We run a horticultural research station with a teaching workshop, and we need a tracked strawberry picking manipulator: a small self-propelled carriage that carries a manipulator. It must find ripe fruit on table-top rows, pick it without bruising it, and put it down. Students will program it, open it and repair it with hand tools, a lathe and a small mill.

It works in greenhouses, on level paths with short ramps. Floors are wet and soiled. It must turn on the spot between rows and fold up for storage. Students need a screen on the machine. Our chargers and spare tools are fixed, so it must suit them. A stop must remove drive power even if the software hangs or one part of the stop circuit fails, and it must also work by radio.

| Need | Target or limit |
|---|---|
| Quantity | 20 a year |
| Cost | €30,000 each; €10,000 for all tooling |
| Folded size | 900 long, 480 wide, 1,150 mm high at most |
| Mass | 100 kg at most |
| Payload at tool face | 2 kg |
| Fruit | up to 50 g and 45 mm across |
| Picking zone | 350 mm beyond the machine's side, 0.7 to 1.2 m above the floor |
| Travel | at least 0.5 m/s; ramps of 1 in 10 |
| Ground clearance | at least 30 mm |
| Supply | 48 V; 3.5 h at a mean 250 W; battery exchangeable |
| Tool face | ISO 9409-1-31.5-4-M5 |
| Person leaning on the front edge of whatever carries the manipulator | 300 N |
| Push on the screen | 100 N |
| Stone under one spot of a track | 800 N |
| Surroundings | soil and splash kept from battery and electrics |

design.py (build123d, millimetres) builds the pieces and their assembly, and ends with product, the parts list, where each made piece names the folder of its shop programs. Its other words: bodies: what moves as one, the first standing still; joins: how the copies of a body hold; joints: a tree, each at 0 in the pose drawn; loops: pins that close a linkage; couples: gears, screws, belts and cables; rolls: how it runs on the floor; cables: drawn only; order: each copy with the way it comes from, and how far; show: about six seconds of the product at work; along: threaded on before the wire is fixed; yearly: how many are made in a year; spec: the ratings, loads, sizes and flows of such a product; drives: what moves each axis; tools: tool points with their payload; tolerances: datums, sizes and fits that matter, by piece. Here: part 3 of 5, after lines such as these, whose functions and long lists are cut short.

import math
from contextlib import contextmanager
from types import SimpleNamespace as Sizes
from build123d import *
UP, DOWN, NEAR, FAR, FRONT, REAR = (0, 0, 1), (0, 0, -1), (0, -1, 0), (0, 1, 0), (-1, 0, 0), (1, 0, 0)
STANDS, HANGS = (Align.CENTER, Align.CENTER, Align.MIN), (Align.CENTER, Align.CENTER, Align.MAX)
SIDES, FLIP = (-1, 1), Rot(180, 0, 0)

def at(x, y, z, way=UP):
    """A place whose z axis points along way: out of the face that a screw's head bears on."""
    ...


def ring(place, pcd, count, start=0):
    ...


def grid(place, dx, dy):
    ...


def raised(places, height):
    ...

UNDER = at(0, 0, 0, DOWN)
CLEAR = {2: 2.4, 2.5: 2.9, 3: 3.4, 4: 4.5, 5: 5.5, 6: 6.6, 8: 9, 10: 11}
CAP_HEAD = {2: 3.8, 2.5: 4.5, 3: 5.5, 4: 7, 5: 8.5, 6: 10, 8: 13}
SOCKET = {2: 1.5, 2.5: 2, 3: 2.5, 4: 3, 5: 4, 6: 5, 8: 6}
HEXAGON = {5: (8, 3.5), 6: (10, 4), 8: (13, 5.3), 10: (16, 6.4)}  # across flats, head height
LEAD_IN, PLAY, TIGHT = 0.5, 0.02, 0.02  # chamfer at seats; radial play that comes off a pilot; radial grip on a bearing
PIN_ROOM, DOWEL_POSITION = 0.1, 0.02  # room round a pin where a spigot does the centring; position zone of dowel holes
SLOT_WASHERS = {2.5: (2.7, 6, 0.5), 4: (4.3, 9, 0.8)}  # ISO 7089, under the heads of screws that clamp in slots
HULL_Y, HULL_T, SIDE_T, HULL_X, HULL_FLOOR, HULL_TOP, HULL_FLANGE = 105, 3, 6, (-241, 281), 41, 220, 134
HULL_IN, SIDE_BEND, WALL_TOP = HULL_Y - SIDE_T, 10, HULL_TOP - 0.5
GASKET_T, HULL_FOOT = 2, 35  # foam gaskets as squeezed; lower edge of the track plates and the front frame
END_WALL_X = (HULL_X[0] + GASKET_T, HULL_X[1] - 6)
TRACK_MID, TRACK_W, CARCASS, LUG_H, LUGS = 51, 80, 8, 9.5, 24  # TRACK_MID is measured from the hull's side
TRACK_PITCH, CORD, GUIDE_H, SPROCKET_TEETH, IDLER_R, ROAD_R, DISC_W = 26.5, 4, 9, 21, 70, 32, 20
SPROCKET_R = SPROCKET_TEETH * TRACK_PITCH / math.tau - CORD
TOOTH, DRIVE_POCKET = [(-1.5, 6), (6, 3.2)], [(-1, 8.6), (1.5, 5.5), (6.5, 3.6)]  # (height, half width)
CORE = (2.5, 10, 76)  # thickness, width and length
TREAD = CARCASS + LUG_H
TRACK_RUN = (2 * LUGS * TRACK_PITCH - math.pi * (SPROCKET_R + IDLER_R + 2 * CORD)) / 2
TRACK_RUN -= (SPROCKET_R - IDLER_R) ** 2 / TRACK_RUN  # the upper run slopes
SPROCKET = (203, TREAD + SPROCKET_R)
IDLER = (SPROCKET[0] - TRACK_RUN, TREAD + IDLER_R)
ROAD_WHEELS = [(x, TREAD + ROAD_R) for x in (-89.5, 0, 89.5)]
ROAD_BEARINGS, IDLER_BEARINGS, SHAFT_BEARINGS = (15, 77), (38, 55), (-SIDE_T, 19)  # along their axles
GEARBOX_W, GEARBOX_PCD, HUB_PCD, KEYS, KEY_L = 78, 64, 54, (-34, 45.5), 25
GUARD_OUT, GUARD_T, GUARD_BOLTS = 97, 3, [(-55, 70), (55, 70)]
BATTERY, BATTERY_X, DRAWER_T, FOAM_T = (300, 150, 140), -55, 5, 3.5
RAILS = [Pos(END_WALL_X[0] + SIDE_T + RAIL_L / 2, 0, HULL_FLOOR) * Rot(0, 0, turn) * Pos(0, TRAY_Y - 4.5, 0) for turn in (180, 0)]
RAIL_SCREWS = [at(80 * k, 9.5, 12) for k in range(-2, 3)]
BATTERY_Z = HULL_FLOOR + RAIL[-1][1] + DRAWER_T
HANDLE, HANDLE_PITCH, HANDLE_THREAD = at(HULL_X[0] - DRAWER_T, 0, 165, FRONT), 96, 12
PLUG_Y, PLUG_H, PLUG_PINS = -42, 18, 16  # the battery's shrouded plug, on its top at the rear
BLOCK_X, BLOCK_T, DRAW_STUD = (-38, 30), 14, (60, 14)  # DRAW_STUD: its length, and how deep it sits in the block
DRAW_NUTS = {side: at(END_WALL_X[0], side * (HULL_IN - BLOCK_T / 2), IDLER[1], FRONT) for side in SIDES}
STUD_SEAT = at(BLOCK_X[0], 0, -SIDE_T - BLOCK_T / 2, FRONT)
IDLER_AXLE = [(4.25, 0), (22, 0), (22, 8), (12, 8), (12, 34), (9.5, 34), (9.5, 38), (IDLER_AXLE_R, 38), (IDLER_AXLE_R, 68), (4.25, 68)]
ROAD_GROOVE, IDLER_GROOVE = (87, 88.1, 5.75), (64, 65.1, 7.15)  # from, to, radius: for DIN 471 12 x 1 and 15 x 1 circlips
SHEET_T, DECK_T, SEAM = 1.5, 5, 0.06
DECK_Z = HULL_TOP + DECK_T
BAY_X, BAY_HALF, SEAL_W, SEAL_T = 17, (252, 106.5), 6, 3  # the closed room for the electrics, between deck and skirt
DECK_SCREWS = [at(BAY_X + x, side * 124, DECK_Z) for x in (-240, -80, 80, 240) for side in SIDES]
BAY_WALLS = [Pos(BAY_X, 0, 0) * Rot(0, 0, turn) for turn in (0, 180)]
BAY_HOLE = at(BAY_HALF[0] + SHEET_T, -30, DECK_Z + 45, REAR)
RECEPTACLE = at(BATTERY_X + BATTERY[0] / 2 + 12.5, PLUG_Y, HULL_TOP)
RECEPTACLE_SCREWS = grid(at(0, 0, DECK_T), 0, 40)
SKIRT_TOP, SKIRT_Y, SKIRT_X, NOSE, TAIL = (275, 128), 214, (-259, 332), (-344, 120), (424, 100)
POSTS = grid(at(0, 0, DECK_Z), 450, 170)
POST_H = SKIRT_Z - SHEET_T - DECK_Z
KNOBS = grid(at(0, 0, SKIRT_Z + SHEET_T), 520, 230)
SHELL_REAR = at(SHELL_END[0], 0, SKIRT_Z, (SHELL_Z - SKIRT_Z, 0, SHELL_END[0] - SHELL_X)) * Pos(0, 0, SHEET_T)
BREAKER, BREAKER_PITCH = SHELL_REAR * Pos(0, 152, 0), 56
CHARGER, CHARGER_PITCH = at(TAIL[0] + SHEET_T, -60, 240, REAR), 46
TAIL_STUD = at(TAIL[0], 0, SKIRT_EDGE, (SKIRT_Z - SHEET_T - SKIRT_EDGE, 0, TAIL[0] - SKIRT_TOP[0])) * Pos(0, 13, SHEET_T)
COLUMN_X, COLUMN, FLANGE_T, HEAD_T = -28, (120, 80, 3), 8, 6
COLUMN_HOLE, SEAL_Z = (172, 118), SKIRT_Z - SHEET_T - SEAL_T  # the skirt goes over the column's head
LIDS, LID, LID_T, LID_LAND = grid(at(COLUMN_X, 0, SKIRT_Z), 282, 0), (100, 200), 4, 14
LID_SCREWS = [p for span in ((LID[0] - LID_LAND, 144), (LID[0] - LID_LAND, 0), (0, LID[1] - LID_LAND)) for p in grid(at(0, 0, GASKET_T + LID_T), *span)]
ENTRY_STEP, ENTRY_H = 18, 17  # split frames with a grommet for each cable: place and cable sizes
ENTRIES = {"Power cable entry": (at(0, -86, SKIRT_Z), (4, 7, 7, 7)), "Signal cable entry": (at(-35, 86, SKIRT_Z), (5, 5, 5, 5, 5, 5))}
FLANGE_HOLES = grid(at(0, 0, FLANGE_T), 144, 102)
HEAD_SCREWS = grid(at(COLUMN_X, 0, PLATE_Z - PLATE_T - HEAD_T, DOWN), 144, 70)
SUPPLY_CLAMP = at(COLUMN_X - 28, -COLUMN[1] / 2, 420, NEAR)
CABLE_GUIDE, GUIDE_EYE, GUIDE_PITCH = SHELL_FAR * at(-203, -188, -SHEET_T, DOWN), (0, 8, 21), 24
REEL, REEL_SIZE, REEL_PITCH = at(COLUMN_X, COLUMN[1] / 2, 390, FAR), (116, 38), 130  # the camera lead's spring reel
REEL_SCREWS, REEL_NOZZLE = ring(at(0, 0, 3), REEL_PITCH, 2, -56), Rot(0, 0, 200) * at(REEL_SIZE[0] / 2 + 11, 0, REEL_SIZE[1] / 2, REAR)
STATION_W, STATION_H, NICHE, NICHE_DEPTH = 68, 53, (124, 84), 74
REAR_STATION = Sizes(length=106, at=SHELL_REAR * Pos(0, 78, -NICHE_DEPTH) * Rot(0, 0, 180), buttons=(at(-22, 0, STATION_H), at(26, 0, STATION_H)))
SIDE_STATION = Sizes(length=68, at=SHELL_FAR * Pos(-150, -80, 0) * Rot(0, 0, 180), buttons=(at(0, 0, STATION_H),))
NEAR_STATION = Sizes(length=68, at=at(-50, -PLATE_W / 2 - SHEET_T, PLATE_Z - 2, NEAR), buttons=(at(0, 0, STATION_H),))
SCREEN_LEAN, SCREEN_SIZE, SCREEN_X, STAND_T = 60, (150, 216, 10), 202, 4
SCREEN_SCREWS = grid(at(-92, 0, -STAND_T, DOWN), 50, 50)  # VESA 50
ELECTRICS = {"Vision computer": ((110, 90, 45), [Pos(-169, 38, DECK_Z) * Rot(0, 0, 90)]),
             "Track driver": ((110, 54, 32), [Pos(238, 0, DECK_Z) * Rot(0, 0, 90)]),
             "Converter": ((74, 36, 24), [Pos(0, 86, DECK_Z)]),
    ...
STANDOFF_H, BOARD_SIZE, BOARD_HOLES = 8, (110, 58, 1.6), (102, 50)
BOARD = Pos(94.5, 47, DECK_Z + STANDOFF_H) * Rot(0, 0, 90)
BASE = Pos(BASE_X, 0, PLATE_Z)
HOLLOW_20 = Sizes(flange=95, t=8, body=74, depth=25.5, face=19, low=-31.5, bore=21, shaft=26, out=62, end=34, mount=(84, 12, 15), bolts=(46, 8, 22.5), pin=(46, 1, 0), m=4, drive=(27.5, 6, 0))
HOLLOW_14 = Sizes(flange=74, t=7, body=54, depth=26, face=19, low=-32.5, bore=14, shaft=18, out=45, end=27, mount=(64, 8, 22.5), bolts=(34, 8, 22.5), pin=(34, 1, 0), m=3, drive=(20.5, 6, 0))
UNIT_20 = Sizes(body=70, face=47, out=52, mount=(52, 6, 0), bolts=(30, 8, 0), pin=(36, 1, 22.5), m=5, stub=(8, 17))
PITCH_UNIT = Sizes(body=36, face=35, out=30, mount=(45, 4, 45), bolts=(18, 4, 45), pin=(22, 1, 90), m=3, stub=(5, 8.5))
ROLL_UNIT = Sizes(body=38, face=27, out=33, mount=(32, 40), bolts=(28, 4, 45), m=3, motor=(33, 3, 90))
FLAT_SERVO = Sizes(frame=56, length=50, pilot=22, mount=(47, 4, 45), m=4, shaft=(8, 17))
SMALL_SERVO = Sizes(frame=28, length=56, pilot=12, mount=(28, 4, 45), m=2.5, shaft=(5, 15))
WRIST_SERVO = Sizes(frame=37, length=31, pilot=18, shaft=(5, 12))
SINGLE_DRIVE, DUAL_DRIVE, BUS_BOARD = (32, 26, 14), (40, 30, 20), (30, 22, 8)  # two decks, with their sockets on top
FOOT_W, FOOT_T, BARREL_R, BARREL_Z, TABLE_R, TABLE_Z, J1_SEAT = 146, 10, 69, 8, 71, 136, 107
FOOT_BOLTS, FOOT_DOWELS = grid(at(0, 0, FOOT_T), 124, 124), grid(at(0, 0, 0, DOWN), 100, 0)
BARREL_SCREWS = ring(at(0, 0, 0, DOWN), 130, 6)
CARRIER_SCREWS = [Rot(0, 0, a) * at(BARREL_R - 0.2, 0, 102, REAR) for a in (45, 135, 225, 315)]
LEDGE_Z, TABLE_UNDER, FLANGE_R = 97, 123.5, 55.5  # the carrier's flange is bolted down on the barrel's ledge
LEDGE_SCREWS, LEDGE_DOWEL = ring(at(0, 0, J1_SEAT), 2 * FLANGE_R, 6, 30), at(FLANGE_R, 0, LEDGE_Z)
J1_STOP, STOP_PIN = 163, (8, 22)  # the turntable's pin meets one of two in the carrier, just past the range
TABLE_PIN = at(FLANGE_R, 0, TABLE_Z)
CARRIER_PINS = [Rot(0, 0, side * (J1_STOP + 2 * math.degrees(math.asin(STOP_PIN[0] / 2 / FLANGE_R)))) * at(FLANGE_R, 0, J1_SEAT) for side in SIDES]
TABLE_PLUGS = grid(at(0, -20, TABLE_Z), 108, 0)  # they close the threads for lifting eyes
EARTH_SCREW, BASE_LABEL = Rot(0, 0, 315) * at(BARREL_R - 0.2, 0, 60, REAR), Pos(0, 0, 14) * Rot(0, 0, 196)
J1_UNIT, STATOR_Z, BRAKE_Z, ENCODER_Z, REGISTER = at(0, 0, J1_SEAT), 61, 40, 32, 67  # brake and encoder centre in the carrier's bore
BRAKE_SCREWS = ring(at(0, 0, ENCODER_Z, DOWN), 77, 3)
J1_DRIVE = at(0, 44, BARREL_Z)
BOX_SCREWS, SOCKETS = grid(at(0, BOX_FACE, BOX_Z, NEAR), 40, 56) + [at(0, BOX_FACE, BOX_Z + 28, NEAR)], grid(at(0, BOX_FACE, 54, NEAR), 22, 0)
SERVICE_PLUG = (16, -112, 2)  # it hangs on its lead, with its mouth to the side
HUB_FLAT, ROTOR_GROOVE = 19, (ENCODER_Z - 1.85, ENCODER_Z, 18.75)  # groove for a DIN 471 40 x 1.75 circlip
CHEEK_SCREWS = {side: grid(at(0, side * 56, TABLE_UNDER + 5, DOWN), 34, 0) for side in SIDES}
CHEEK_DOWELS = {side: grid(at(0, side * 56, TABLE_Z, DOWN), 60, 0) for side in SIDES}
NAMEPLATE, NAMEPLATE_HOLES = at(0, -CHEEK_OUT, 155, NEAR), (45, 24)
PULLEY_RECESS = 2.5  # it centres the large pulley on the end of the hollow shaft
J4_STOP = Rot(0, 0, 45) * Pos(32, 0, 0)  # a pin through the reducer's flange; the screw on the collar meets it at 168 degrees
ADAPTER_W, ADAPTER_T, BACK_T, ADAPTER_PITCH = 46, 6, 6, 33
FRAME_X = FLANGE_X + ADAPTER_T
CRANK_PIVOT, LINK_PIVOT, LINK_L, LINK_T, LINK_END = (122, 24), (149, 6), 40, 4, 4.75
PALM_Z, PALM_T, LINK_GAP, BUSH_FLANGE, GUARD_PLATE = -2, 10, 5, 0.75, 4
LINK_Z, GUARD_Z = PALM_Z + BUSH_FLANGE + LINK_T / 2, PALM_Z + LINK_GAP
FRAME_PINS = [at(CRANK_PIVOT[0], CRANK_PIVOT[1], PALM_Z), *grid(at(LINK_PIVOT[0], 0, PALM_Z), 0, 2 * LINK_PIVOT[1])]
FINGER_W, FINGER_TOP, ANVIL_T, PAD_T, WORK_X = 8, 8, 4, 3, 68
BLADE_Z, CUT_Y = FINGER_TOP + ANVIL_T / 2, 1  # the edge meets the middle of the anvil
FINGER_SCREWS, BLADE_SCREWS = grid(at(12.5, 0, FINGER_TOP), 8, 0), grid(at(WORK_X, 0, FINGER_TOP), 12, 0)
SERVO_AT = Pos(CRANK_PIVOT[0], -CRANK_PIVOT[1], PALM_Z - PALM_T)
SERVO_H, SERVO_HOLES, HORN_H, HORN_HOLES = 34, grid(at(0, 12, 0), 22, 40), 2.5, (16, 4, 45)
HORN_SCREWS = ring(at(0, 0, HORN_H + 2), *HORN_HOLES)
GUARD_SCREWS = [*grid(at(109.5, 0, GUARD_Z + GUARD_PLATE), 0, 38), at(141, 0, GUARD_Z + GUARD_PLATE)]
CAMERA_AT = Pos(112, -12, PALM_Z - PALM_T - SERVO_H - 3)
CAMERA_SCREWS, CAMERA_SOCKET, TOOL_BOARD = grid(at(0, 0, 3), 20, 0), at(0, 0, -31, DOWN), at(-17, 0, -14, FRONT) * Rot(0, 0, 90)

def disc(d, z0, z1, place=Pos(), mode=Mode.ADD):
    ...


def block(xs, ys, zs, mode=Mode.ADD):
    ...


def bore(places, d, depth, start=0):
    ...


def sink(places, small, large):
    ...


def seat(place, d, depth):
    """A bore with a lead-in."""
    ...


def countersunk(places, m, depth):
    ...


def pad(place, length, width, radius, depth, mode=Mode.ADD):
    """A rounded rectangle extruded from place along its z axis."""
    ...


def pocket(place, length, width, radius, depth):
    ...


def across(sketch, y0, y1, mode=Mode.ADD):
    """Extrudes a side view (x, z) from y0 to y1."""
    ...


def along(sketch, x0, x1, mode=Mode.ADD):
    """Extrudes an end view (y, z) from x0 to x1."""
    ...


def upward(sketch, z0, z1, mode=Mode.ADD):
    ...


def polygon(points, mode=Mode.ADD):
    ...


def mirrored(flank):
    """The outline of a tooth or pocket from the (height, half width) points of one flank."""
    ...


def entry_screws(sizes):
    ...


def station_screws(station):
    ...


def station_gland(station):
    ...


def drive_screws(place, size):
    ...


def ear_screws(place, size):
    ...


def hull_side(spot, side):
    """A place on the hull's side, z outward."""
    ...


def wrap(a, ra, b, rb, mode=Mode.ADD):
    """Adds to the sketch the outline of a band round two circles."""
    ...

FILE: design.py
def make_gear_guard():
    """It covers the gears and holds the upper ends of the four fixed pivots."""
    top = GUARD_Z + GUARD_PLATE
    with BuildPart() as guard:
        with BuildSketch(mode=Mode.PRIVATE) as outline:
            polygon([(x, s * y) for s in SIDES for x, y in ((FRAME_X + BACK_T + 0.3, 31), (129, 31), (155, 11))[::s]])
            fillet(outline.vertices(), 4)
        upward(outline.sketch, GUARD_Z, top)
        for place in GUARD_SCREWS:
            disc(5.5, PALM_Z - top, -1, place)
        countersunk(GUARD_SCREWS, 2.5, top - PALM_Z)
        bore(raised(FRAME_PINS, top - PALM_Z), 4, GUARD_PLATE)
        bore([at(CRANK_PIVOT[0], -CRANK_PIVOT[1], top)], 5.5, GUARD_PLATE)
    return guard.part


def make_camera_plate():
    with BuildPart() as plate:
        pad(CAMERA_AT * Pos(6, 0, 0), 40, 48, 3, 3)
        bore([SERVO_AT * p for p in SERVO_HOLES], CLEAR[2.5], 3, SERVO_H)
        countersunk([CAMERA_AT * p for p in CAMERA_SCREWS], 3, 3)
    return plate.part


# ---- Bought parts
def make_screw(kind, m, length):
    with BuildPart() as screw:
        disc(m, -length, 0)
        chamfer(screw.edges().sort_by(Axis.Z)[0], 0.1 * m)
        top = {"Cap screw": m, "Button screw": 0.55 * m}.get(kind, 0)
        if kind == "Cap screw":
            disc(CAP_HEAD[m], 0, top)
        elif kind == "Button screw":
            disc(1.9 * m if m < 6 else 1.75 * m, 0, top)
            fillet(screw.edges().sort_by(Axis.Z)[-1], 0.45 * m)
        elif kind == "Countersunk screw":
            Cone(m / 2, 1.12 * m, 0.62 * m, align=HANGS)
        with BuildSketch(Plane.XY.offset(top)):
            RegularPolygon((HEXAGON[m][0] if kind == "Bolt" else SOCKET[m] if kind == "Cap screw" else 0.5 * m if kind == "Set screw" else 0.63 * m) / 2, 6, major_radius=False)
        if kind == "Bolt":
            extrude(amount=HEXAGON[m][1])
        else:
            extrude(amount=-0.45 * m, mode=Mode.SUBTRACT)
    return screw.part


def make_ring(inside, outside, width):
    """Washers, dowels, bearing rings and hubs."""
    with BuildPart() as part:
        disc(outside, 0, width)
        if inside:
            Hole(inside / 2)
        if width > 5:
            chamfer(part.edges().filter_by(GeomType.CIRCLE), 0.3)
    return part.part


def make_stack(*steps, hole=0):
    """A round part from (diameter, from, to) steps."""
    with BuildPart() as part:
        for step in steps:
            disc(*step)
        if hole:
            Hole(hole / 2)
    return part.part


def make_pivot_bush():
    with BuildPart() as bush:
        disc(5.5, BUSH_FLANGE - 4, 0)
        chamfer(bush.edges().sort_by(Axis.Z)[0], 0.3)
        disc(9.5, 0, BUSH_FLANGE)
        Hole(2 + PLAY / 2)
    return bush.part


def make_nut(m, flats, height):
    with BuildPart() as nut:
        with BuildSketch():
            RegularPolygon(flats / 2, 6, major_radius=False)
            Circle(m / 2, mode=Mode.SUBTRACT)
        extrude(amount=height)
    return nut.part


def make_draw_nut():
    with BuildPart() as nut:
        add(make_nut(5, HEXAGON[5][0], 4.7))
        disc(7.5, 4.7, 6.2)  # its locking insert
        Hole(2.5)
    return nut.part


def make_standoff():
    with BuildPart() as post:
        with BuildSketch():
            RegularPolygon(2.75, 6, major_radius=False)
        extrude(amount=-STANDOFF_H)
        disc(3, -STANDOFF_H - 5, -STANDOFF_H)
        bore([Pos()], 3, 6)
    return post.part


def make_thumb_screw():
    with BuildPart() as knob:
        disc(17, 8, 15)
        with PolarLocations(9.5, 7):
            Hole(2.2)
        disc(9, 0, 8)
        disc(5, -10, 0)
    return knob.part


def make_circlip(groove, outside, t):
    with BuildPart() as clip:
        disc(outside, 0, t)
        block((groove / 2 - 1, outside / 2 + 1.2), (-0.22 * outside, 0.22 * outside), (0, t))
        Hole(groove / 2)
        block((0, outside), (-0.6 * t, 0.6 * t), (0, t), Mode.SUBTRACT)
    return clip.part


def make_key():
    with BuildPart() as key:
        with BuildSketch():
            SlotOverall(KEY_L, 6, rotation=90)
        extrude(amount=6)
    return key.part


def track_places(count):
    """Places on the track's inner face, evenly spaced along its cords from the sprocket's rear point; x points outward."""
    lean = 2 * math.atan((SPROCKET_R - IDLER_R) / TRACK_RUN)
    rear, front = SPROCKET_R + CORD, IDLER_R + CORD
    legs = [(SPROCKET, rear, 0, math.pi / 2, TRACK_RUN), (IDLER, front, math.pi / 2, math.pi - lean, TRACK_RUN), (SPROCKET, rear, 1.5 * math.pi - lean, math.pi / 2 + lean, 0)]
    places = []
    for k in range(count):
        s = k / count * 2 * LUGS * TRACK_PITCH
        for centre, r, start, sweep, straight in legs:
            if s <= r * sweep + straight:
                places.append(Pos(*centre) * Rot(0, 0, -math.degrees(start + min(s / r, sweep))) * Pos(r - CORD, -max(s - r * sweep, 0)))
                break
            s -= r * sweep + straight
    return places


def make_track():
    """Bought with its 48 steel cross cores and its cords moulded in."""
    with BuildPart() as track:
        with BuildSketch():
            wrap(IDLER, IDLER_R + CARCASS, SPROCKET, SPROCKET_R + CARCASS)
            wrap(IDLER, IDLER_R, SPROCKET, SPROCKET_R, Mode.SUBTRACT)
            with Locations(*track_places(LUGS)):
                polygon([(CARCASS - 1, -8), (TREAD, -4.5), (TREAD, 4.5), (CARCASS - 1, 8)])
        extrude(amount=TRACK_W / 2, both=True)
        with Locations(*[p * at(TREAD, 0, side * (TRACK_W / 2 - 11), REAR) for p in track_places(LUGS) for side in SIDES]):  # a nub near each end of a lug
            Cone(10, 7, LUG_H + 1, align=HANGS)
        with BuildSketch(*[Plane.XY.offset(z) for z in (-19, 12)]):  # guide horns
            with Locations(*track_places(LUGS)):
                polygon(mirrored([(1, 7), (-GUIDE_H, 3)]))
        extrude(amount=7)
        with BuildSketch():  # drive pockets, between the two bands of cords
            with Locations(*track_places(2 * LUGS)):
                polygon(mirrored(DRIVE_POCKET))
        extrude(amount=DISC_W / 2 + 0.5, both=True, mode=Mode.SUBTRACT)
        with BuildSketch(*[Plane.XY.offset(z) for z in (-TRACK_W / 2, CORE[2] / 2)]):  # the ends of each core lie bare where the mould held it
            with Locations(*[p * Pos(CORD - CORE[0] / 2, 0) for p in track_places(4 * LUGS)[1::2]]):
                Rectangle(*CORE[:2])
        extrude(amount=(TRACK_W - CORE[2]) / 2, mode=Mode.SUBTRACT)
    return track.part


GEARBOX_THREADS = [p for way in (UP, DOWN) for p in ring(at(0, 0, way[2] * GEARBOX_W / 2, way), GEARBOX_PCD, 4, 45)]


def make_track_motor():
    with BuildPart() as motor:
        pad(at(-11, 0, -GEARBOX_W / 2), 118, 100, 14, GEARBOX_W)
        disc(76, 0, 112, at(-40, 50, 0, FAR))
        disc(66, 112, 146, at(-40, 50, 0, FAR))  # brake and encoder
        Hole(15.1)
        disc(60.2, -15.1, 15.1, mode=Mode.SUBTRACT)
        bore(GEARBOX_THREADS, 6, 16)
    return motor.part


def make_track_motor_output():
    with BuildPart() as sleeve:
        disc(30.1, -35, 35)
        disc(60, -15, 15)  # worm wheel
        Hole(10)
        block((0, 12.8), (-3, 3), (-35, 35), Mode.SUBTRACT)
    return sleeve.part

def make_battery():
    rear, top = BATTERY[0] / 2, BATTERY[2]
    with BuildPart() as pack:
        Box(*BATTERY, align=STANDS)
        fillet(pack.edges(), 4)
        pad(Pos(rear - 18, PLUG_Y, top - 4), 36, 36, 2, PLUG_H + 4)
        contacts = grid(at(rear, PLUG_Y, top + PLUG_H / 2, REAR), PLUG_PINS, 0)
        bore(contacts, 8, 18)  # the contacts lie at the foot of these, out of a finger's reach
        sink(contacts, 8, 12)
    return pack.part


def make_receptacle():
    """It hangs under the deck, and its two floating pins meet the battery's plug."""
    pins = BATTERY_Z + BATTERY[2] + PLUG_H / 2 - HULL_TOP
    with BuildPart() as case:
        pad(Pos(), 24, 52, 3, pins - 8)
        pad(Pos(), 12, 24, 5.5, DECK_T + 6)
        for place in grid(at(-12, 0, pins, FRONT), PLUG_PINS, 0):
            disc(7.8, 0, 16, place)
        bore(RECEPTACLE_SCREWS, 4, 9, DECK_T)
    return case.part


def make_handle():
    with BuildPart() as bow:
        with BuildSketch(mode=Mode.PRIVATE) as outline:
            RectangleRounded(HANDLE_PITCH + 10, 76, 18)
            RectangleRounded(HANDLE_PITCH - 10, 56, 8, mode=Mode.SUBTRACT)
            Rectangle(2 * HANDLE_PITCH, 40, align=(Align.CENTER, Align.MAX), mode=Mode.SUBTRACT)
        across(outline.sketch, -6, 6)
        bore(grid(UNDER, HANDLE_PITCH, 0), 5, HANDLE_THREAD)
    return bow.part


def make_mastic_bead():
    with BuildPart() as bead:
        Box(HULL_T, 2 * (HULL_IN + 8), HULL_TOP - WALL_TOP, align=STANDS)
    return bead.part


def make_foam_seal(length, width, radius):
    """A strip laid in a closed loop under the skirt, which squeezes it by a third; the sizes are those of its inner edge."""
    with BuildPart() as strip:
        pad(Pos(0, 0, SEAL_T), length + 2 * SEAL_W, width + 2 * SEAL_W, radius + SEAL_W, -1.5 * SEAL_T)
        pocket(Pos(0, 0, SEAL_T), length, width, radius, 1.5 * SEAL_T)
    return strip.part


def entry_ways(sizes):
    return [Pos(ENTRY_STEP * (k - (len(sizes) - 1) / 2), 0, 0) for k in range(len(sizes))]


def make_cable_entry(sizes):
    with BuildPart() as frame:
        pad(Pos(), ENTRY_STEP * len(sizes) + 30, 24, 4, ENTRY_H)
        for way, d in zip(entry_ways(sizes), sizes):
            bore([way * Pos(0, 0, ENTRY_H)], d, ENTRY_H)
        bore(entry_screws(sizes), 4, 9, SHEET_T)
    return frame.part


def make_cable_guide():
    with BuildPart() as guide:
        with Locations(at(*GUIDE_EYE, FAR)):
            Torus(17, 3.5)
        pad(Pos(0, 1, 0), GUIDE_PITCH + 12, 14, 3, 7)
        bore(grid(UNDER, GUIDE_PITCH, 0), 4, 6)
    return guide.part


def make_cable_reel():
    """A spring winds the lead in, up to a stop on it; its other end leaves the case at rest, without a slip ring."""
    d, width = REEL_SIZE
    with BuildPart() as case:
        disc(d, 0, width)
        fillet(case.edges().sort_by(Axis.Z)[-1], 5)
        disc(30, width, width + 8)
        disc(14, -16, 0, REEL_NOZZLE)
        pad(Pos(0, 0, -3) * REEL_SCREWS[0] * Pos(-REEL_PITCH / 2, 0, 0), REEL_PITCH + 12, 14, 5, 3)
        bore(REEL_SCREWS, CLEAR[4], 3)
        bore([REEL_NOZZLE], 6, 10)
    return case.part


def make_stop_box(station):
    gland = station_gland(station)
    with BuildPart() as box:
        pad(Pos(), station.length, STATION_W, 8, STATION_H)
        fillet(box.edges().group_by(Axis.Z)[-1], 3)
        disc(15, 0, 14, gland)
        bore(station.buttons, 22, 40)
        pad(Pos(0, -13, 3), station.length - 6, 36, 5, 36, Mode.SUBTRACT)  # wiring room
        bore([gland], 5, 18, -14)
        bore(station_screws(station), 4, 8, SHEET_T)
    return box.part


def make_base_label():
    with BuildPart() as label:
        with BuildSketch(Plane.XZ):
            with Locations((BARREL_R, 0)):
                Rectangle(0.5, 38, align=Align.MIN)
        revolve(axis=Axis.Z, revolution_arc=24)
    return label.part


def make_module(length, width, height):
    """A cased electrical unit with two mounting ears and a ribbed top."""
    with BuildPart() as case:
        pad(Pos(), length, width, 3, height)
        pad(Pos(), length + 22, 16, 3, 3)
        bore(ear_screws(Pos(), (length,)), CLEAR[4], 3)
        with Locations((0, 0, height)), GridLocations(0, 7, 1, width // 7 - 1):
            Box(length - 10, 3, 6, mode=Mode.SUBTRACT)
    return case.part


def make_wall_box(length, width, height, pitch, neck):
    """Its terminals lie inside an insulating neck (length, width, depth), which passes the wall and grips the cable."""
    with BuildPart() as case:
        pad(Pos(), length, width, 3, height)
        pocket(at(0, 0, height), length - 16, width - 8, 2, 3)
        pad(UNDER, *neck[:2], 5.9, neck[2])
        bore(grid(UNDER, pitch, 0), 4, 9)
    return case.part


def make_cable_clamp(d):
    with BuildPart() as clamp:
        pad(Pos(), 22, 20, 2, 2)
        pad(Pos(), d + 5, 10, 1, 9 + d / 2)
        bore([at(0, 5, 7, FAR)], d, 10)
    return clamp.part


def make_battery_pad():
    with BuildPart() as foam:
        pad(Pos(), 30, 30, 1, FOAM_T)  # as squeezed from 5
    return foam.part


def make_reflector():
    with BuildPart() as strip:
        pad(Pos(), 116, 17, 2, 2.5)
    return strip.part


def make_screen():
    length, width, t = SCREEN_SIZE
    with BuildPart() as screen:
        pad(Pos(-length / 2 - 1, 0, 0), length, width, 6, t)
        pocket(Pos(-length / 2 - 1, 0, t), length - 18, width - 16, 1, 0.6)
        bore(SCREEN_SCREWS, 4, 7, 3)
    return screen.part


def make_service_plug():
    with BuildPart() as plug:
        pad(Pos(0, 0, -18), 16, 33, 4, 30)
        pad(Pos(0, 0, 12), 9, 18, 2.5, 5)
        pocket(Pos(0, 0, 17), 8, 17, 2, 6)
    return plug.part


def make_hollow_housing(u):
    with BuildPart() as case:
        disc(u.body, -u.depth, u.face - 3)
        chamfer(case.edges().filter_by(GeomType.CIRCLE), 0.8)
        disc(u.flange, 0, u.t)
        bore(ring(at(0, 0, u.t), *u.mount), 3.5, u.t)
        if u is HOLLOW_14:
            bore([J4_STOP], 6 + PIN_ROOM, u.t, -u.t)
        bore([at(0, 0, u.face)], u.out + 0.2, u.face - 2)
        Hole(u.shaft / 2 + 0.1)
    return case.part


def output_threads(u):
    return ring(at(0, 0, u.face), *u.bolts)


def output_pin(place, u):
    return ring(place * at(0, 0, u.face), *u.pin)


def input_threads(u):
    return ring(at(0, 0, u.low, DOWN), *u.drive)


def make_hollow_output(u):
    with BuildPart() as flange:
        disc(u.out, 2.1, u.face)
        chamfer(flange.edges().sort_by(Axis.Z)[-1], LEAD_IN)
        bore(output_threads(u), u.m, 2 * u.m)
        bore(output_pin(Pos(), u), 3, 4.5)
        Hole(u.shaft / 2 + 0.45)
    return flange.part


def make_hollow_input(u):
    with BuildPart() as shaft:
        disc(u.shaft, u.low, u.face + 1)
        disc(u.end, u.low, -u.depth - 0.2)
        bore(input_threads(u), 3, 5)
        Hole(u.bore / 2)
    return shaft.part


def make_unit_housing(u):
    """A closed strain wave unit: the input face lies on z = 0, the crossed roller output at the top."""
    with BuildPart() as case:
        disc(u.body, 0, u.face - 2)
        if u is PITCH_UNIT:
            pad(Pos(), 40, 40, 6, 3)
            bore(ring(at(0, 0, 3), *u.mount), CLEAR[3], 3)
        elif u is ROLL_UNIT:
            pad(Pos(0, 0, u.face - 4), 42, 49, 5, 3)
            bore(grid(at(0, 0, u.face - 1), *u.mount), CLEAR[3], 3)
            bore(ring(at(0, 0, 0, DOWN), *u.motor), 2.5, 6)
            bore([UNDER], WRIST_SERVO.pilot, 2.2)
        else:
            disc(36, -3, 0)
            bore(ring(at(0, 0, 0, DOWN), *u.mount), 4, 9)
        bore([at(0, 0, u.face)], u.out + 0.2, 14)
        Hole(8.1)
    return case.part


def make_unit_output(u):
    with BuildPart() as flange:
        disc(u.out, u.face - 13.9, u.face)
        bore(output_threads(u), u.m, 2 * u.m + 1)
        if u is UNIT_20:
            seat(at(0, 0, u.face), 14, 6)
        if u is ROLL_UNIT:
            disc(20, u.face, u.face + 2)
        else:
            bore(output_pin(Pos(), u), 3, 4.5)
    return flange.part


def flatted_shaft(d, z0, z1):
    disc(d, z0, z1)
    block((d / 2 - 0.5, d), (-d, d), (z0, z1), Mode.SUBTRACT)


def flatted_hole(d, z0, z1, flat=0.5):
    with BuildSketch() as hole:
        Circle(d / 2)
        with Locations((d - flat, 0)):
            Rectangle(d, d, mode=Mode.SUBTRACT)
    upward(hole.sketch, z0, z1, Mode.SUBTRACT)


def make_unit_input(u):
    with BuildPart() as generator:
        disc(16, 2.5 if u is ROLL_UNIT else 0.5, u.face - 14.2)
        if u is ROLL_UNIT:
            flatted_hole(WRIST_SERVO.shaft[0], 0, 13)
        else:
            flatted_shaft(u.stub[0], -u.stub[1], 0.5)
    return generator.part


def make_servo_case(s):
    """Motor, encoder and, but for the wrist's, brake in one case, below its mounting face on z = 0."""
    with BuildPart() as case:
        if s is SMALL_SERVO:
            pad(Pos(), s.frame, s.frame, 4, 12 - s.length)
            disc(s.frame - 2, -s.length, 0)
        elif s is FLAT_SERVO:
            disc(s.frame, 12 - s.length, 0)
            disc(s.frame - 14, -s.length, 0)
        else:
            disc(s.frame, -s.length, 0)
            bore(ring(at(0, 0, -s.length, DOWN), *ROLL_UNIT.motor), CLEAR[2.5], s.length)
        disc(s.pilot, 0, 2)
        if s is not WRIST_SERVO:
            bore(ring(Pos(), *s.mount), s.m, 2 * s.m + 1)
        bore([at(0, 0, 2)], s.shaft[0] + 0.1, 8)
        bore([Pos()], s.frame / 2 + 0.2, 16.2, 3.9)
    return case.part


def make_servo_rotor(s):
    with BuildPart() as rotor:
        disc(s.frame / 2, -20, -4)
        disc(s.shaft[0], -4, 0)
        flatted_shaft(s.shaft[0], 0, s.shaft[1])
    return rotor.part


def pulley_radius(belt, teeth):
    return teeth * belt.pitch / (2 * math.pi) - belt.land


def make_pulley(belt, teeth, shaft, flanged=False):
    """Only a motor's pulley has flanges: the belt goes round it first, and slides sideways onto the other."""
    r, half = pulley_radius(belt, teeth), belt.width / 2 + 1
    with BuildPart() as pulley:
        with BuildSketch():
            Circle(r)
            with PolarLocations(r - 0.1 * belt.pitch, teeth):
                Circle(0.29 * belt.pitch, mode=Mode.SUBTRACT)
        extrude(amount=half, both=True)
        if flanged:
            disc(2 * r + 3, -half, 0.6 - half)
            disc(2 * r + 3, half - 0.6, half)
        if shaft:
            flatted_hole(shaft, -half, half)
            bore([at(r, 0, 0, REAR)], 3, r)
        else:  # centred on a hollow input shaft, and screwed to its end
            disc(2 * r, half, half + PULLEY_RECESS)
            seat(at(0, 0, half + PULLEY_RECESS), HOLLOW_14.end + 2 * PLAY, PULLEY_RECESS)
            Hole(HOLLOW_14.bore / 2)
            bore(ring(at(0, 0, half), *HOLLOW_14.drive), CLEAR[3], 2 * half)
    return pulley.part


def make_belt(belt):
    """The large pulley lies at the origin, the motor's on x."""
    with BuildPart() as band:
        with BuildSketch():
            for t, mode in ((belt.land + belt.back, Mode.ADD), (0, Mode.SUBTRACT)):
                wrap((0, 0), pulley_radius(belt, belt.large) + t, (belt.centres, 0), pulley_radius(belt, belt.small) + t, mode)
        extrude(amount=belt.width / 2, both=True)
    return band.part


def make_servo_drive(size):
    """Its keyed sockets stand on top: bus in, bus out, and motor and encoder for each axis."""
    length, width, height = size
    with BuildPart() as drive:
        pad(Pos(), length, width, 2, height - 4)
        with BuildSketch(Plane.XY.offset(height - 4)):
            with GridLocations((length - 13) / 2, width / (rows := width // 10), 2, rows):
                Rectangle(length / 2 - 7.5, 9)
                Rectangle(length / 2 - 9.5, 7, mode=Mode.SUBTRACT)
                Rectangle(1, 1.5, align=(Align.CENTER, Align.MAX))
        extrude(amount=4)
        bore(drive_screws(Pos(), size), CLEAR[2.5], 3)
        bore(drive_screws(Pos(), size), 5.5, height, -height)
    return drive.part


def make_grip_servo():
    with BuildPart() as case:
        pad(Pos(0, 12, 0), 28.5, 46.5, 3, -SERVO_H)
        bore(SERVO_HOLES, 2.5, 7)
        bore(SERVO_HOLES, 2.5, 7, SERVO_H - 7)
        bore([Pos()], 8.1, 8.1)
    return case.part


def make_grip_horn():
    with BuildPart() as horn:
        disc(8, -8, 0.1)
        disc(20.5, 0.1, HORN_H)
        bore(HORN_SCREWS, 2, HORN_H, 2)
    return horn.part


def make_blade():
    """It lies on the far finger and cuts against the near finger's anvil."""
    heel, edge = -FINGER_W / 2, FINGER_W / 2 + PAD_T + CUT_Y
    with BuildPart() as blade:
        with BuildSketch(mode=Mode.PRIVATE) as section:
            polygon([(heel, BLADE_Z), (edge, BLADE_Z), (edge - 1.7, BLADE_Z + 0.5), (heel, BLADE_Z + 0.5)])
        along(section.sketch, WORK_X - 9, WORK_X + 9)
        bore(BLADE_SCREWS, CLEAR[2], ANVIL_T, -ANVIL_T)
    return blade.part


def make_camera():
    with BuildPart() as camera:
        block((-17, 17), (-15, 15), (-31, 0))
        fillet(camera.edges().filter_by(Axis.X), 2)
        bore([at(17, 0, -15, REAR)], 16, 3)  # lens
        disc(12, 0, 6, CAMERA_SOCKET)  # M12 x 1
        bore(CAMERA_SCREWS, 3, 7, 3)
        bore(drive_screws(TOOL_BOARD, BUS_BOARD), 2.5, 4, 3)
    return camera.part


def make_camera_plug():
    with BuildPart() as plug:
        disc(16, 0.5, 8)
        disc(7, 8, 18)  # strain relief
        bore([at(0, 0, 0.5, DOWN)], 12, 5.5)
    return plug.part


def make_base_plug():
    with BuildPart() as plug:
        disc(18.5, 3, 12)
        disc(14, 12, 24)
        bore([at(0, 0, 3, DOWN)], 16, 6)
    return plug.part


def make_ring_case(height):
    """The fixed part of the ring brake or the ring encoder: its spigot centres it in the part above."""
    with BuildPart() as case:
        disc(86, 0, height)
        disc(REGISTER - PLAY, height, height + 2)
        chamfer(case.edges().sort_by(Axis.Z)[-1], LEAD_IN)
        seat(UNDER, REGISTER, 2.2)
        Hole(25.3)
        bore([Pos(0, 0, -ENCODER_Z) * p for p in BRAKE_SCREWS], CLEAR[3], height)
    return case.part


def make_ring_hub(height):
    with BuildPart() as hub:
        disc(50, 0, height)
        flatted_hole(40, 0, height, 20 - HUB_FLAT - PLAY)
    return hub.part


# ---- Where every copy sits, on which body, and in which order it goes in
PLACES, BODIES, JOINS, JOINTS, COUPLES, DRIVES, LOOPS, ORDER, SCREWS = {}, {"chassis": []}, [], [], [], [], [], [], {}
BENCH = [ORDER]
STANDARD = {"Cap screw": "ISO4762", "Button screw": "ISO7380", "Countersunk screw": "ISO10642", "Bolt": "ISO4017", "Set screw": "ISO4026"}


def point(place, *xyz):
    return [round(v, 4) for v in (place * Pos(*xyz) if xyz else place).position]


def heading(place, way=UP):
    return [round(v, 6) for v in ((place * Pos(*way)).position - place.position).normalized()]


def copy_of(name, body, place):
    PLACES.setdefault(name, []).append(place)
    BODIES.setdefault(body, []).append(copy := f"{name}-{len(PLACES[name])}")
    return copy


def step(copies, way, travel):
    BENCH[-1].append({"put": copies, "from": way, "travel": travel} if BENCH[-1] else {"put": copies})
    return copies


def put(name, body, place=Pos(), way=UP, travel=60):
    """One copy, which comes in from way (in its own frame)."""
    return step([copy_of(name, body, place)], heading(place, way), travel)[0]


def put_all(name, body, places, way=UP, travel=30):
    return step([copy_of(name, body, place) for place in places], heading(places[0], way), travel)


def put_unit(name, parts, place, way=UP, travel=60, turns={}):
    """The parts of one bought unit, {part: body}, together."""
    return step([copy_of(f"{name} {part}", body, place * Rot(0, 0, turns.get(part, 0))) for part, body in parts.items()], heading(place, way), travel)


def lay(name, body, place):
    BENCH[-1].append({"put": [copy := copy_of(name, body, place)], "in_place": "wound"})
    return copy


def screw(kind, m, length, body, frame, places, travel=0):
    """Every screw goes in with medium thread locker."""
    SCREWS[name := f"{kind} M{m}x{length}"] = (kind, m, length)
    ways = {}
    for place in places:
        ways.setdefault(tuple(round(v, 3) for v in heading(frame * place)), []).append(frame * place)
    return [copy for same in ways.values() for copy in put_all(name, body, same, travel=travel or length + 3)]


def join(a, others, how):
    JOINS.extend([a, b, how] for b in ([others] if isinstance(others, str) else others))


@contextmanager
def aside(name, way, travel):
    """A group that is built on the bench and then put in as one."""
    BENCH.append([])
    yield
    ORDER.append({"group": name, "steps": BENCH.pop()})
    step(["@" + name], list(way), travel)


def dowels(name, body, holder, places, depth, way=UP):
    """Pins that stand depth deep behind each place; all are m6, drawn at the nominal size"""
    join(holder, pins := put_all(name, body, raised(places, -depth), way), "press")
    return pins


def hinge(name, on, moves, place, span=None, **words):
    JOINTS.append({"name": name, "type": "hinge", "on": on, "moves": moves, "at": point(place), "axis": heading(place), **({"range": span} if span else {}), **words})


def bearing(name, inner_body, outer_body, place, housing, way=UP, how="press"):
    inner, outer = put_unit(name, {"inner ring": inner_body, "outer ring": outer_body}, place, way, 40)
    join(outer, housing, how)
    return inner


def free_wheel(name, piece, parts, place, seats, groove, way=UP):
    """parts: the names of its axle, bearings and circlip."""
    with aside(name + " set", heading(place, way), 120):
        wheel = put(piece, name, place)
        rings = [bearing(parts[1], "chassis", name, place * Pos(0, 0, z), wheel, way) for z, way in zip(seats, (DOWN, UP))]
        join(pin := put(parts[0], "chassis", place, DOWN, 100), rings, "press")
        join(put(parts[2], "chassis", place * Pos(0, 0, groove[0] + 0.05), travel=10), pin, "snap")
    hinge(name, "chassis", name, at(*point(place, 0, 0, TRACK_MID), FAR))
    return wheel


def pulley(name, body, place, shaft, way=UP):
    copy = put(name, body, place, way, 20)
    screw("Set screw", 3, 4, body, place, [at(shaft / 2 + 3.5, 0, 0, REAR)])
    return copy


def clamp_motor(size, length, body, motor, wall):
    """Screws on washers hold the motor in its slots."""
    places = ring(at(0, 0, wall), *size.mount)
    put_all(f"Washer M{size.m}", body, [motor * p for p in places], travel=10)
    screw("Cap screw", size.m, length, body, motor, raised(places, SLOT_WASHERS[size.m][2]))


def servo_drive(name, size, body, frame, place):
    put(name, body, frame * place, travel=70)
    screw("Cap screw", 2.5, 6, body, frame, drive_screws(place, size))


def geared(joint, link, unit_place, reducer, ratio):
    """The reducer's input turns on the link that holds its housing."""
    hinge(joint + " input", link, joint + " input", unit_place)
    COUPLES.append({"follows": joint + " input", "drive": joint, "ratio": ratio, "between": [reducer[2], reducer[1]], "unit": True})


def belted(joint, link, motor_place, small, large, belt):
    hinge(joint + " rotor", link, joint + " rotor", motor_place)
    COUPLES.append({"follows": joint + " rotor", "drive": joint + " input", "between": [small, large], "belt": belt})


def driven(joint, motor, rated, peak, speed, brake=True):
    DRIVES.append({"joint": joint, "by": motor, "rated": rated, "peak": peak, "speed": speed, "brake": brake})


def fit_running_gear():
    hull = put("Hull", "chassis")
    join(hull, plates := [put("Left track plate", "chassis", way=NEAR), put("Right track plate", "chassis", way=FAR)], "weld")  # MIG fillets
    join(frame := put("Front frame", "chassis", way=FRONT), [hull, *plates], "weld")  # all seams are welded tight
    hands, wheels, sprockets = dict(zip(SIDES, ("left", "right"))), {side: {} for side in SIDES}, {}
    for side, hand in hands.items():
        body, place = hand + " track", hull_side(SPROCKET, side)
        motor = put_unit("Track motor", {"case": "chassis", "output": body}, at(SPROCKET[0], side * (HULL_IN - GEARBOX_W / 2), SPROCKET[1], NEAR), FAR, 200)
        with aside(hand + " shaft set", heading(place), 80):
            housing = put("Bearing housing", "chassis", place)
            rings = [bearing("Shaft bearing", body, "chassis", place * Pos(0, 0, SHAFT_BEARINGS[0]), housing, DOWN)]
            put("Bearing spacer", body, place)
            rings.append(bearing("Shaft bearing", body, "chassis", place * Pos(0, 0, SHAFT_BEARINGS[1]), housing))
            join(shaft := put("Sprocket shaft", body, place, DOWN, 100), rings, "press")
            join(shaft, put_all("Key", body, [place * at(6.5, 0, z, REAR) for z in KEYS]), "press")  # P9 key seats, drawn at the nominal size
        screw("Cap screw", 6, 25, "chassis", place, ring(at(0, 0, 8), GEARBOX_PCD, 4, 45))
        put("Sprocket hub", body, place)
        sprockets[side] = put("Sprocket", body, place)
        put_all("Washer", body, ring(place * at(0, 0, 61), HUB_PCD, 4, 45))
        screw("Cap screw", 6, 30, body, place, ring(at(0, 0, 62.6), HUB_PCD, 4, 45))
        put("End washer", body, place * Pos(0, 0, 61))
        screw("Bolt", 8, 20, body, place, [at(0, 0, 65)])
        hinge(body, "chassis", body, at(*point(place, 0, 0, TRACK_MID), FAR))
        driven(body, motor, 25, 50, 400)
        for k, spot in enumerate(ROAD_WHEELS[::2] + ROAD_WHEELS[1:2], 1):
            wheels[side][f"{hand} wheel {k}"] = free_wheel(f"{hand} wheel {k}", "Road wheel", ("Road axle", "Wheel bearing", "Circlip"), hull_side(spot, side), ROAD_BEARINGS, ROAD_GROOVE, (-spot[0], 0, 25))
        put_all("Guard spacer", "chassis", [hull_side(spot, side) for spot in GUARD_BOLTS])
        screw("Cap screw", 8, 16, "chassis", Pos(), [hull_side(spot, side) * at(0, 0, -SIDE_T, DOWN) for spot in ROAD_WHEELS + GUARD_BOLTS])
    for rail in RAILS:
        put("Drawer rail", "chassis", rail, NEAR, 20)
        screw("Cap screw", 4, 16, "chassis", rail, RAIL_SCREWS)
    for side, hand in hands.items():
        place = hull_side(IDLER, side)
        wheels[side][hand + " idler"] = free_wheel(hand + " idler", "Idler", ("Idler axle", "Idler bearing", "Idler circlip"), place, IDLER_BEARINGS, IDLER_GROOVE, (-3, 0, 1))
        with aside(hand + " tensioner", REAR, 40):
            put("Tension block", "chassis", place)
            put("Draw stud", "chassis", place * STUD_SEAT * Pos(0, 0, DRAW_STUD[0] - DRAW_STUD[1]), travel=20)  # set in high-strength thread locker
        put("Axle washer", "chassis", axle_end := place * Pos(0, 0, IDLER_AXLE[-1][1]))
        screw("Bolt", 8, 90, "chassis", axle_end, [at(0, 0, 1.6)])
        put("Draw nut", "chassis", DRAW_NUTS[side], travel=30)
        track = lay("Track", "chassis", at(0, side * (HULL_Y + TRACK_MID), 0, NEAR))
        COUPLES.extend({"follows": name, "drive": hand + " track", "between": [wheel, sprockets[side]], "belt": track} for name, wheel in wheels[side].items())
        put("Track guard", "chassis", at(0, side * (HULL_Y + GUARD_OUT + GUARD_T / 2), 0, NEAR), (0, 0, -side))
        screw("Bolt", 8, 16, "chassis", Pos(), [hull_side(spot, side) * Pos(0, 0, GUARD_OUT + GUARD_T) for spot in GUARD_BOLTS])
    join(put("Drawer gasket", "chassis", way=FRONT), frame, "glue")
    # The deck is bedded in mastic: a film on the track plates' flanges, and a bead on the edges of frame and rear wall
    for wall, x in ((frame, END_WALL_X[0] + SIDE_T / 2), (hull, END_WALL_X[1] - HULL_T / 2)):
        join(put("Mastic bead", "chassis", Pos(x, 0, WALL_TOP)), wall, "glue")


def fit_body():
    foot = Pos(COLUMN_X, 0, DECK_Z)
    with aside("deck set", UP, 120):
        flange = put("Column flange", "chassis", foot)
        join(column := put("Column", "chassis", foot * Pos(0, 0, FLANGE_T)), flange, "weld")  # MIG fillets
        join(column, put("Column collar", "chassis", Pos(COLUMN_X, 0, SEAL_Z), travel=300), "weld")
        join(column, put("Column head", "chassis"), "weld")
        join(column, put("Supply cable clamp", "chassis", SUPPLY_CLAMP), "glue")
        put("Deck", "chassis", way=DOWN)
        screw("Bolt", 10, 25, "chassis", foot, [p * at(0, 0, -FLANGE_T - DECK_T, DOWN) for p in FLANGE_HOLES])
        put_all("Nut", "chassis", [foot * p for p in FLANGE_HOLES], travel=15)
        put_all("Skirt post", "chassis", POSTS)
        screw("Cap screw", 6, 16, "chassis", Pos(), [p * at(0, 0, -DECK_T, DOWN) for p in POSTS])
        put("Battery receptacle", "chassis", RECEPTACLE, DOWN)
        screw("Cap screw", 4, 12, "chassis", RECEPTACLE, RECEPTACLE_SCREWS)
    for place, name in zip(BAY_WALLS, ("Bay grommet", "Bay vent")):
        with aside(name + " wall", UP, 100):
            wall = put("Bay wall", "chassis", place)
            join(put(name, "chassis", place * BAY_HOLE, travel=10), wall, "glue")
    screw("Cap screw", 6, 12, "chassis", Pos(), raised(DECK_SCREWS, SHEET_T))
    for name, (size, places) in ELECTRICS.items():
        put_all(name, "chassis", places, travel=100)
        screw("Cap screw", 4, 8, "chassis", Pos(), [p for place in places for p in ear_screws(place, size)], 100)
    put_all("Standoff", "chassis", grid(BOARD, *BOARD_HOLES), travel=100)
    put("Stop board", "chassis", BOARD, travel=100)
    screw("Cap screw", 3, 6, "chassis", BOARD, grid(at(0, 0, BOARD_SIZE[2]), *BOARD_HOLES), 100)
    with aside("skirt set", UP, 400):
        skirt = put("Skirt", "chassis")
        join(skirt, [nose := put("Skirt nose", "chassis", way=FRONT), tail := put("Skirt tail", "chassis", way=REAR)], "weld")  # TIG, ground flush
        join(skirt, put_all("Clinch nut", "chassis", [p * at(0, 0, -2 * SHEET_T, DOWN) for p in KNOBS], travel=10), "press")
        join(skirt, put_all("Small clinch nut", "chassis", [lid * p * at(0, 0, -LID_T - GASKET_T - SHEET_T, DOWN) for lid in LIDS for p in LID_SCREWS], travel=10), "press")
        join(tail, put("Small clinch nut", "chassis", TAIL_STUD * at(0, 0, -SHEET_T, DOWN), travel=10), "press")
        screw("Button screw", 4, 6, "chassis", Pos(), [TAIL_STUD])
        join(skirt, [put(name, "chassis", Pos(x, 0, SEAL_Z), DOWN) for name, x in (("Bay seal", BAY_X), ("Column seal", COLUMN_X))], "glue")
        for side in SIDES:
            a, b = Vector(NOSE[0], side * NOSE[1], 241), Vector(SKIRT_X[0], side * SKIRT_Y, 241)
            face = Plane((a + b) / 2, x_dir=b - a, z_dir=Vector(UP).cross(b - a) * side)
            join(put("Reflector", "chassis", face.location * Pos(0, 0, SHEET_T)), nose, "glue")
        put("Charging socket", "chassis", CHARGER)
        screw("Cap screw", 4, 8, "chassis", CHARGER, grid(at(0, 0, -SHEET_T, DOWN), CHARGER_PITCH, 0))
        for name, (place, sizes) in ENTRIES.items():
            put(name, "chassis", place)
            screw("Cap screw", 4, 8, "chassis", place, entry_screws(sizes))
    screw("Cap screw", 6, 10, "chassis", Pos(), raised(POSTS, POST_H + SHEET_T))
    for place in LIDS:
        put("Lid gasket", "chassis", place)
        put("Lid", "chassis", place)
        screw("Button screw", 4, 10, "chassis", place, LID_SCREWS)
    put("Cable reel", "chassis", REEL)
    screw("Cap screw", 4, 8, "chassis", REEL, REEL_SCREWS, 50)
    # The shell is two welded halves. The far one carries breaker and stops, and stays on. Nothing is wired to the near one,
    # which comes off sideways with two thumb screws and bares the lids.
    with aside("far shell", FAR, 250):
        join(put("Far wall", "chassis"), rear := put("Rear wall", "chassis", way=REAR), "weld")  # TIG corner seam
        join(put("Stop bracket", "chassis", way=heading(SHELL_REAR, DOWN)), rear, "weld")  # TIG stitches along both flanges
        for name, station in (("Stop box", REAR_STATION), ("Side stop box", SIDE_STATION)):
            put(name, "chassis", station.at, travel=100)
            screw("Cap screw", 4, 8, "chassis", station.at, station_screws(station))
            for button, place in zip(("Stop button", "Reset button"), station.buttons):
                put(button, "chassis", station.at * place)
        put("Breaker", "chassis", BREAKER)
        screw("Cap screw", 4, 8, "chassis", BREAKER, grid(at(0, 0, -SHEET_T, DOWN), BREAKER_PITCH, 0))
        put("Cable guide", "chassis", CABLE_GUIDE)
        screw("Button screw", 4, 6, "chassis", CABLE_GUIDE, grid(at(0, 0, -SHEET_T, DOWN), GUIDE_PITCH, 0))
    screw("Button screw", 5, 10, "chassis", Pos(), KNOBS[1::2])
    with aside("near shell", NEAR, 250):
        join(put("Near wall", "chassis", Rot(0, 0, 180)), put("Front wall", "chassis", Rot(0, 0, 180), REAR), "weld")
    put_all("Thumb screw", "chassis", KNOBS[::2])
    with aside("plate set", UP, 40):
        plates = put("Arm plate", "chassis"), put("Splice", "chassis", way=DOWN), put("Plate extension", "chassis")
        join(plates[1], plates[::2], "weld")  # MIG fillets underneath
        join(plates[0], put("Platform stop bracket", "chassis", way=NEAR), "weld")
    screw("Bolt", 6, 12, "chassis", Pos(), HEAD_SCREWS)
    put("Side stop box", "chassis", NEAR_STATION.at)
    screw("Cap screw", 4, 8, "chassis", NEAR_STATION.at, station_screws(NEAR_STATION))
    put("Stop button", "chassis", NEAR_STATION.at * NEAR_STATION.buttons[0])

def fit_base():
    with aside("base set", UP, 60):
        carrier = put("Drive carrier", "chassis", BASE)
        dowels("Stop pin", "chassis", carrier, [BASE * p for p in CARRIER_PINS], J1_SEAT - LEDGE_Z)
        join(stator := put("J1 motor stator", "chassis", BASE * Pos(0, 0, STATOR_Z)), carrier, "glue")
        with aside("J1 drive", UP, 100):
            reducer = put_unit("J1 reducer", {"housing": "chassis", "output": "shoulder", "input": "J1 input"}, BASE * J1_UNIT)
            shaft = put("Rotor shaft", "J1 input", BASE, DOWN)
            screw("Cap screw", 3, 12, "J1 input", BASE * J1_UNIT, raised(input_threads(HOLLOW_20), 8))
            join(rotor := put("J1 motor rotor", "J1 input", BASE * Pos(0, 0, STATOR_Z), DOWN), shaft, "glue")
        screw("Cap screw", 3, 14, "chassis", BASE * J1_UNIT, ring(at(0, 0, HOLLOW_20.t), *HOLLOW_20.mount))
        for name, z in (("J1 brake", BRAKE_Z), ("J1 encoder", ENCODER_Z)):
            put_unit(name, {"case": "chassis", "hub": "J1 input"}, BASE * Pos(0, 0, z), DOWN)
        screw("Cap screw", 3, 30, "chassis", BASE, BRAKE_SCREWS)
        join(put("Rotor circlip", "J1 input", BASE * Pos(0, 0, ROTOR_GROOVE[0] + 0.05) * Rot(0, 0, 180), DOWN, 10), shaft, "snap")
        with aside("barrel set", DOWN, 130):
            barrel = put("Barrel", "chassis", BASE)
            dowels("Foot dowel", "chassis", barrel, [BASE * LEDGE_DOWEL], 6)
            join(put("J1 seal", "chassis", BASE * Pos(0, 0, 115.5)), barrel, "press")
            join(put("Base label", "chassis", BASE * BASE_LABEL, REAR), barrel, "glue")
        screw("Cap screw", 5, 20, "chassis", BASE, LEDGE_SCREWS)
        screw("Countersunk screw", 4, 16, "chassis", BASE, CARRIER_SCREWS)
        screw("Countersunk screw", 4, 8, "chassis", BASE, [EARTH_SCREW])
        with aside("foot set", DOWN, 40):
            foot = put("Foot", "chassis", BASE)
            servo_drive("Single drive", SINGLE_DRIVE, "chassis", BASE, J1_DRIVE)
        screw("Countersunk screw", 5, 16, "chassis", BASE, BARREL_SCREWS)
        put("Connector box", "chassis", BASE, NEAR)
        screw("Countersunk screw", 3, 20, "chassis", BASE, BOX_SCREWS)
        put_all("Base socket", "chassis", [BASE * p for p in SOCKETS])
        dowels("Foot dowel", "chassis", foot, [BASE * p for p in FOOT_DOWELS], 7)
    screw("Cap screw", 6, 16, "chassis", BASE, FOOT_BOLTS)
    put_all("Base plug", "chassis", [BASE * p for p in SOCKETS])
    put("Service plug", "chassis", BASE * at(*SERVICE_PLUG, NEAR))
    dowels("Small dowel", "shoulder", reducer[1], output_pin(BASE * J1_UNIT, HOLLOW_20), 4)
    with aside("shoulder set", UP, 130):
        table = put("Turntable", "shoulder", BASE)
        dowels("Stop pin", "shoulder", table, [BASE * TABLE_PIN], STOP_PIN[1])
        screw("Button screw", 6, 10, "shoulder", BASE, TABLE_PLUGS)
        join(put("Base liner", "shoulder", BASE * Pos(0, 0, TABLE_Z - 2), DOWN), table, "glue")
        join(put("Base grommet", "shoulder", BASE * Pos(0, 0, TABLE_Z), travel=10), table, "glue")
        for side, name in zip(SIDES, ("Drive cheek", "Cable cheek")):
            dowels("Dowel", "shoulder", table, [BASE * p for p in CHEEK_DOWELS[side]], 6, DOWN)
            put(name, "shoulder", BASE)
            screw("Cap screw", 6, 20, "shoulder", BASE, CHEEK_SCREWS[side])
        put("Nameplate", "shoulder", BASE * NAMEPLATE)
        screw("Cap screw", 2, 4, "shoulder", BASE * NAMEPLATE, grid(at(0, 0, 1), *NAMEPLATE_HOLES))
    screw("Cap screw", 4, 12, "shoulder", BASE * J1_UNIT, raised(output_threads(HOLLOW_20), 5))
    hinge("J1", "chassis", "shoulder", BASE * J1_UNIT, [-160, 160])
    geared("J1", "chassis", BASE * J1_UNIT, reducer, -100)
    driven("J1", [stator, rotor], 40, 82, 250)
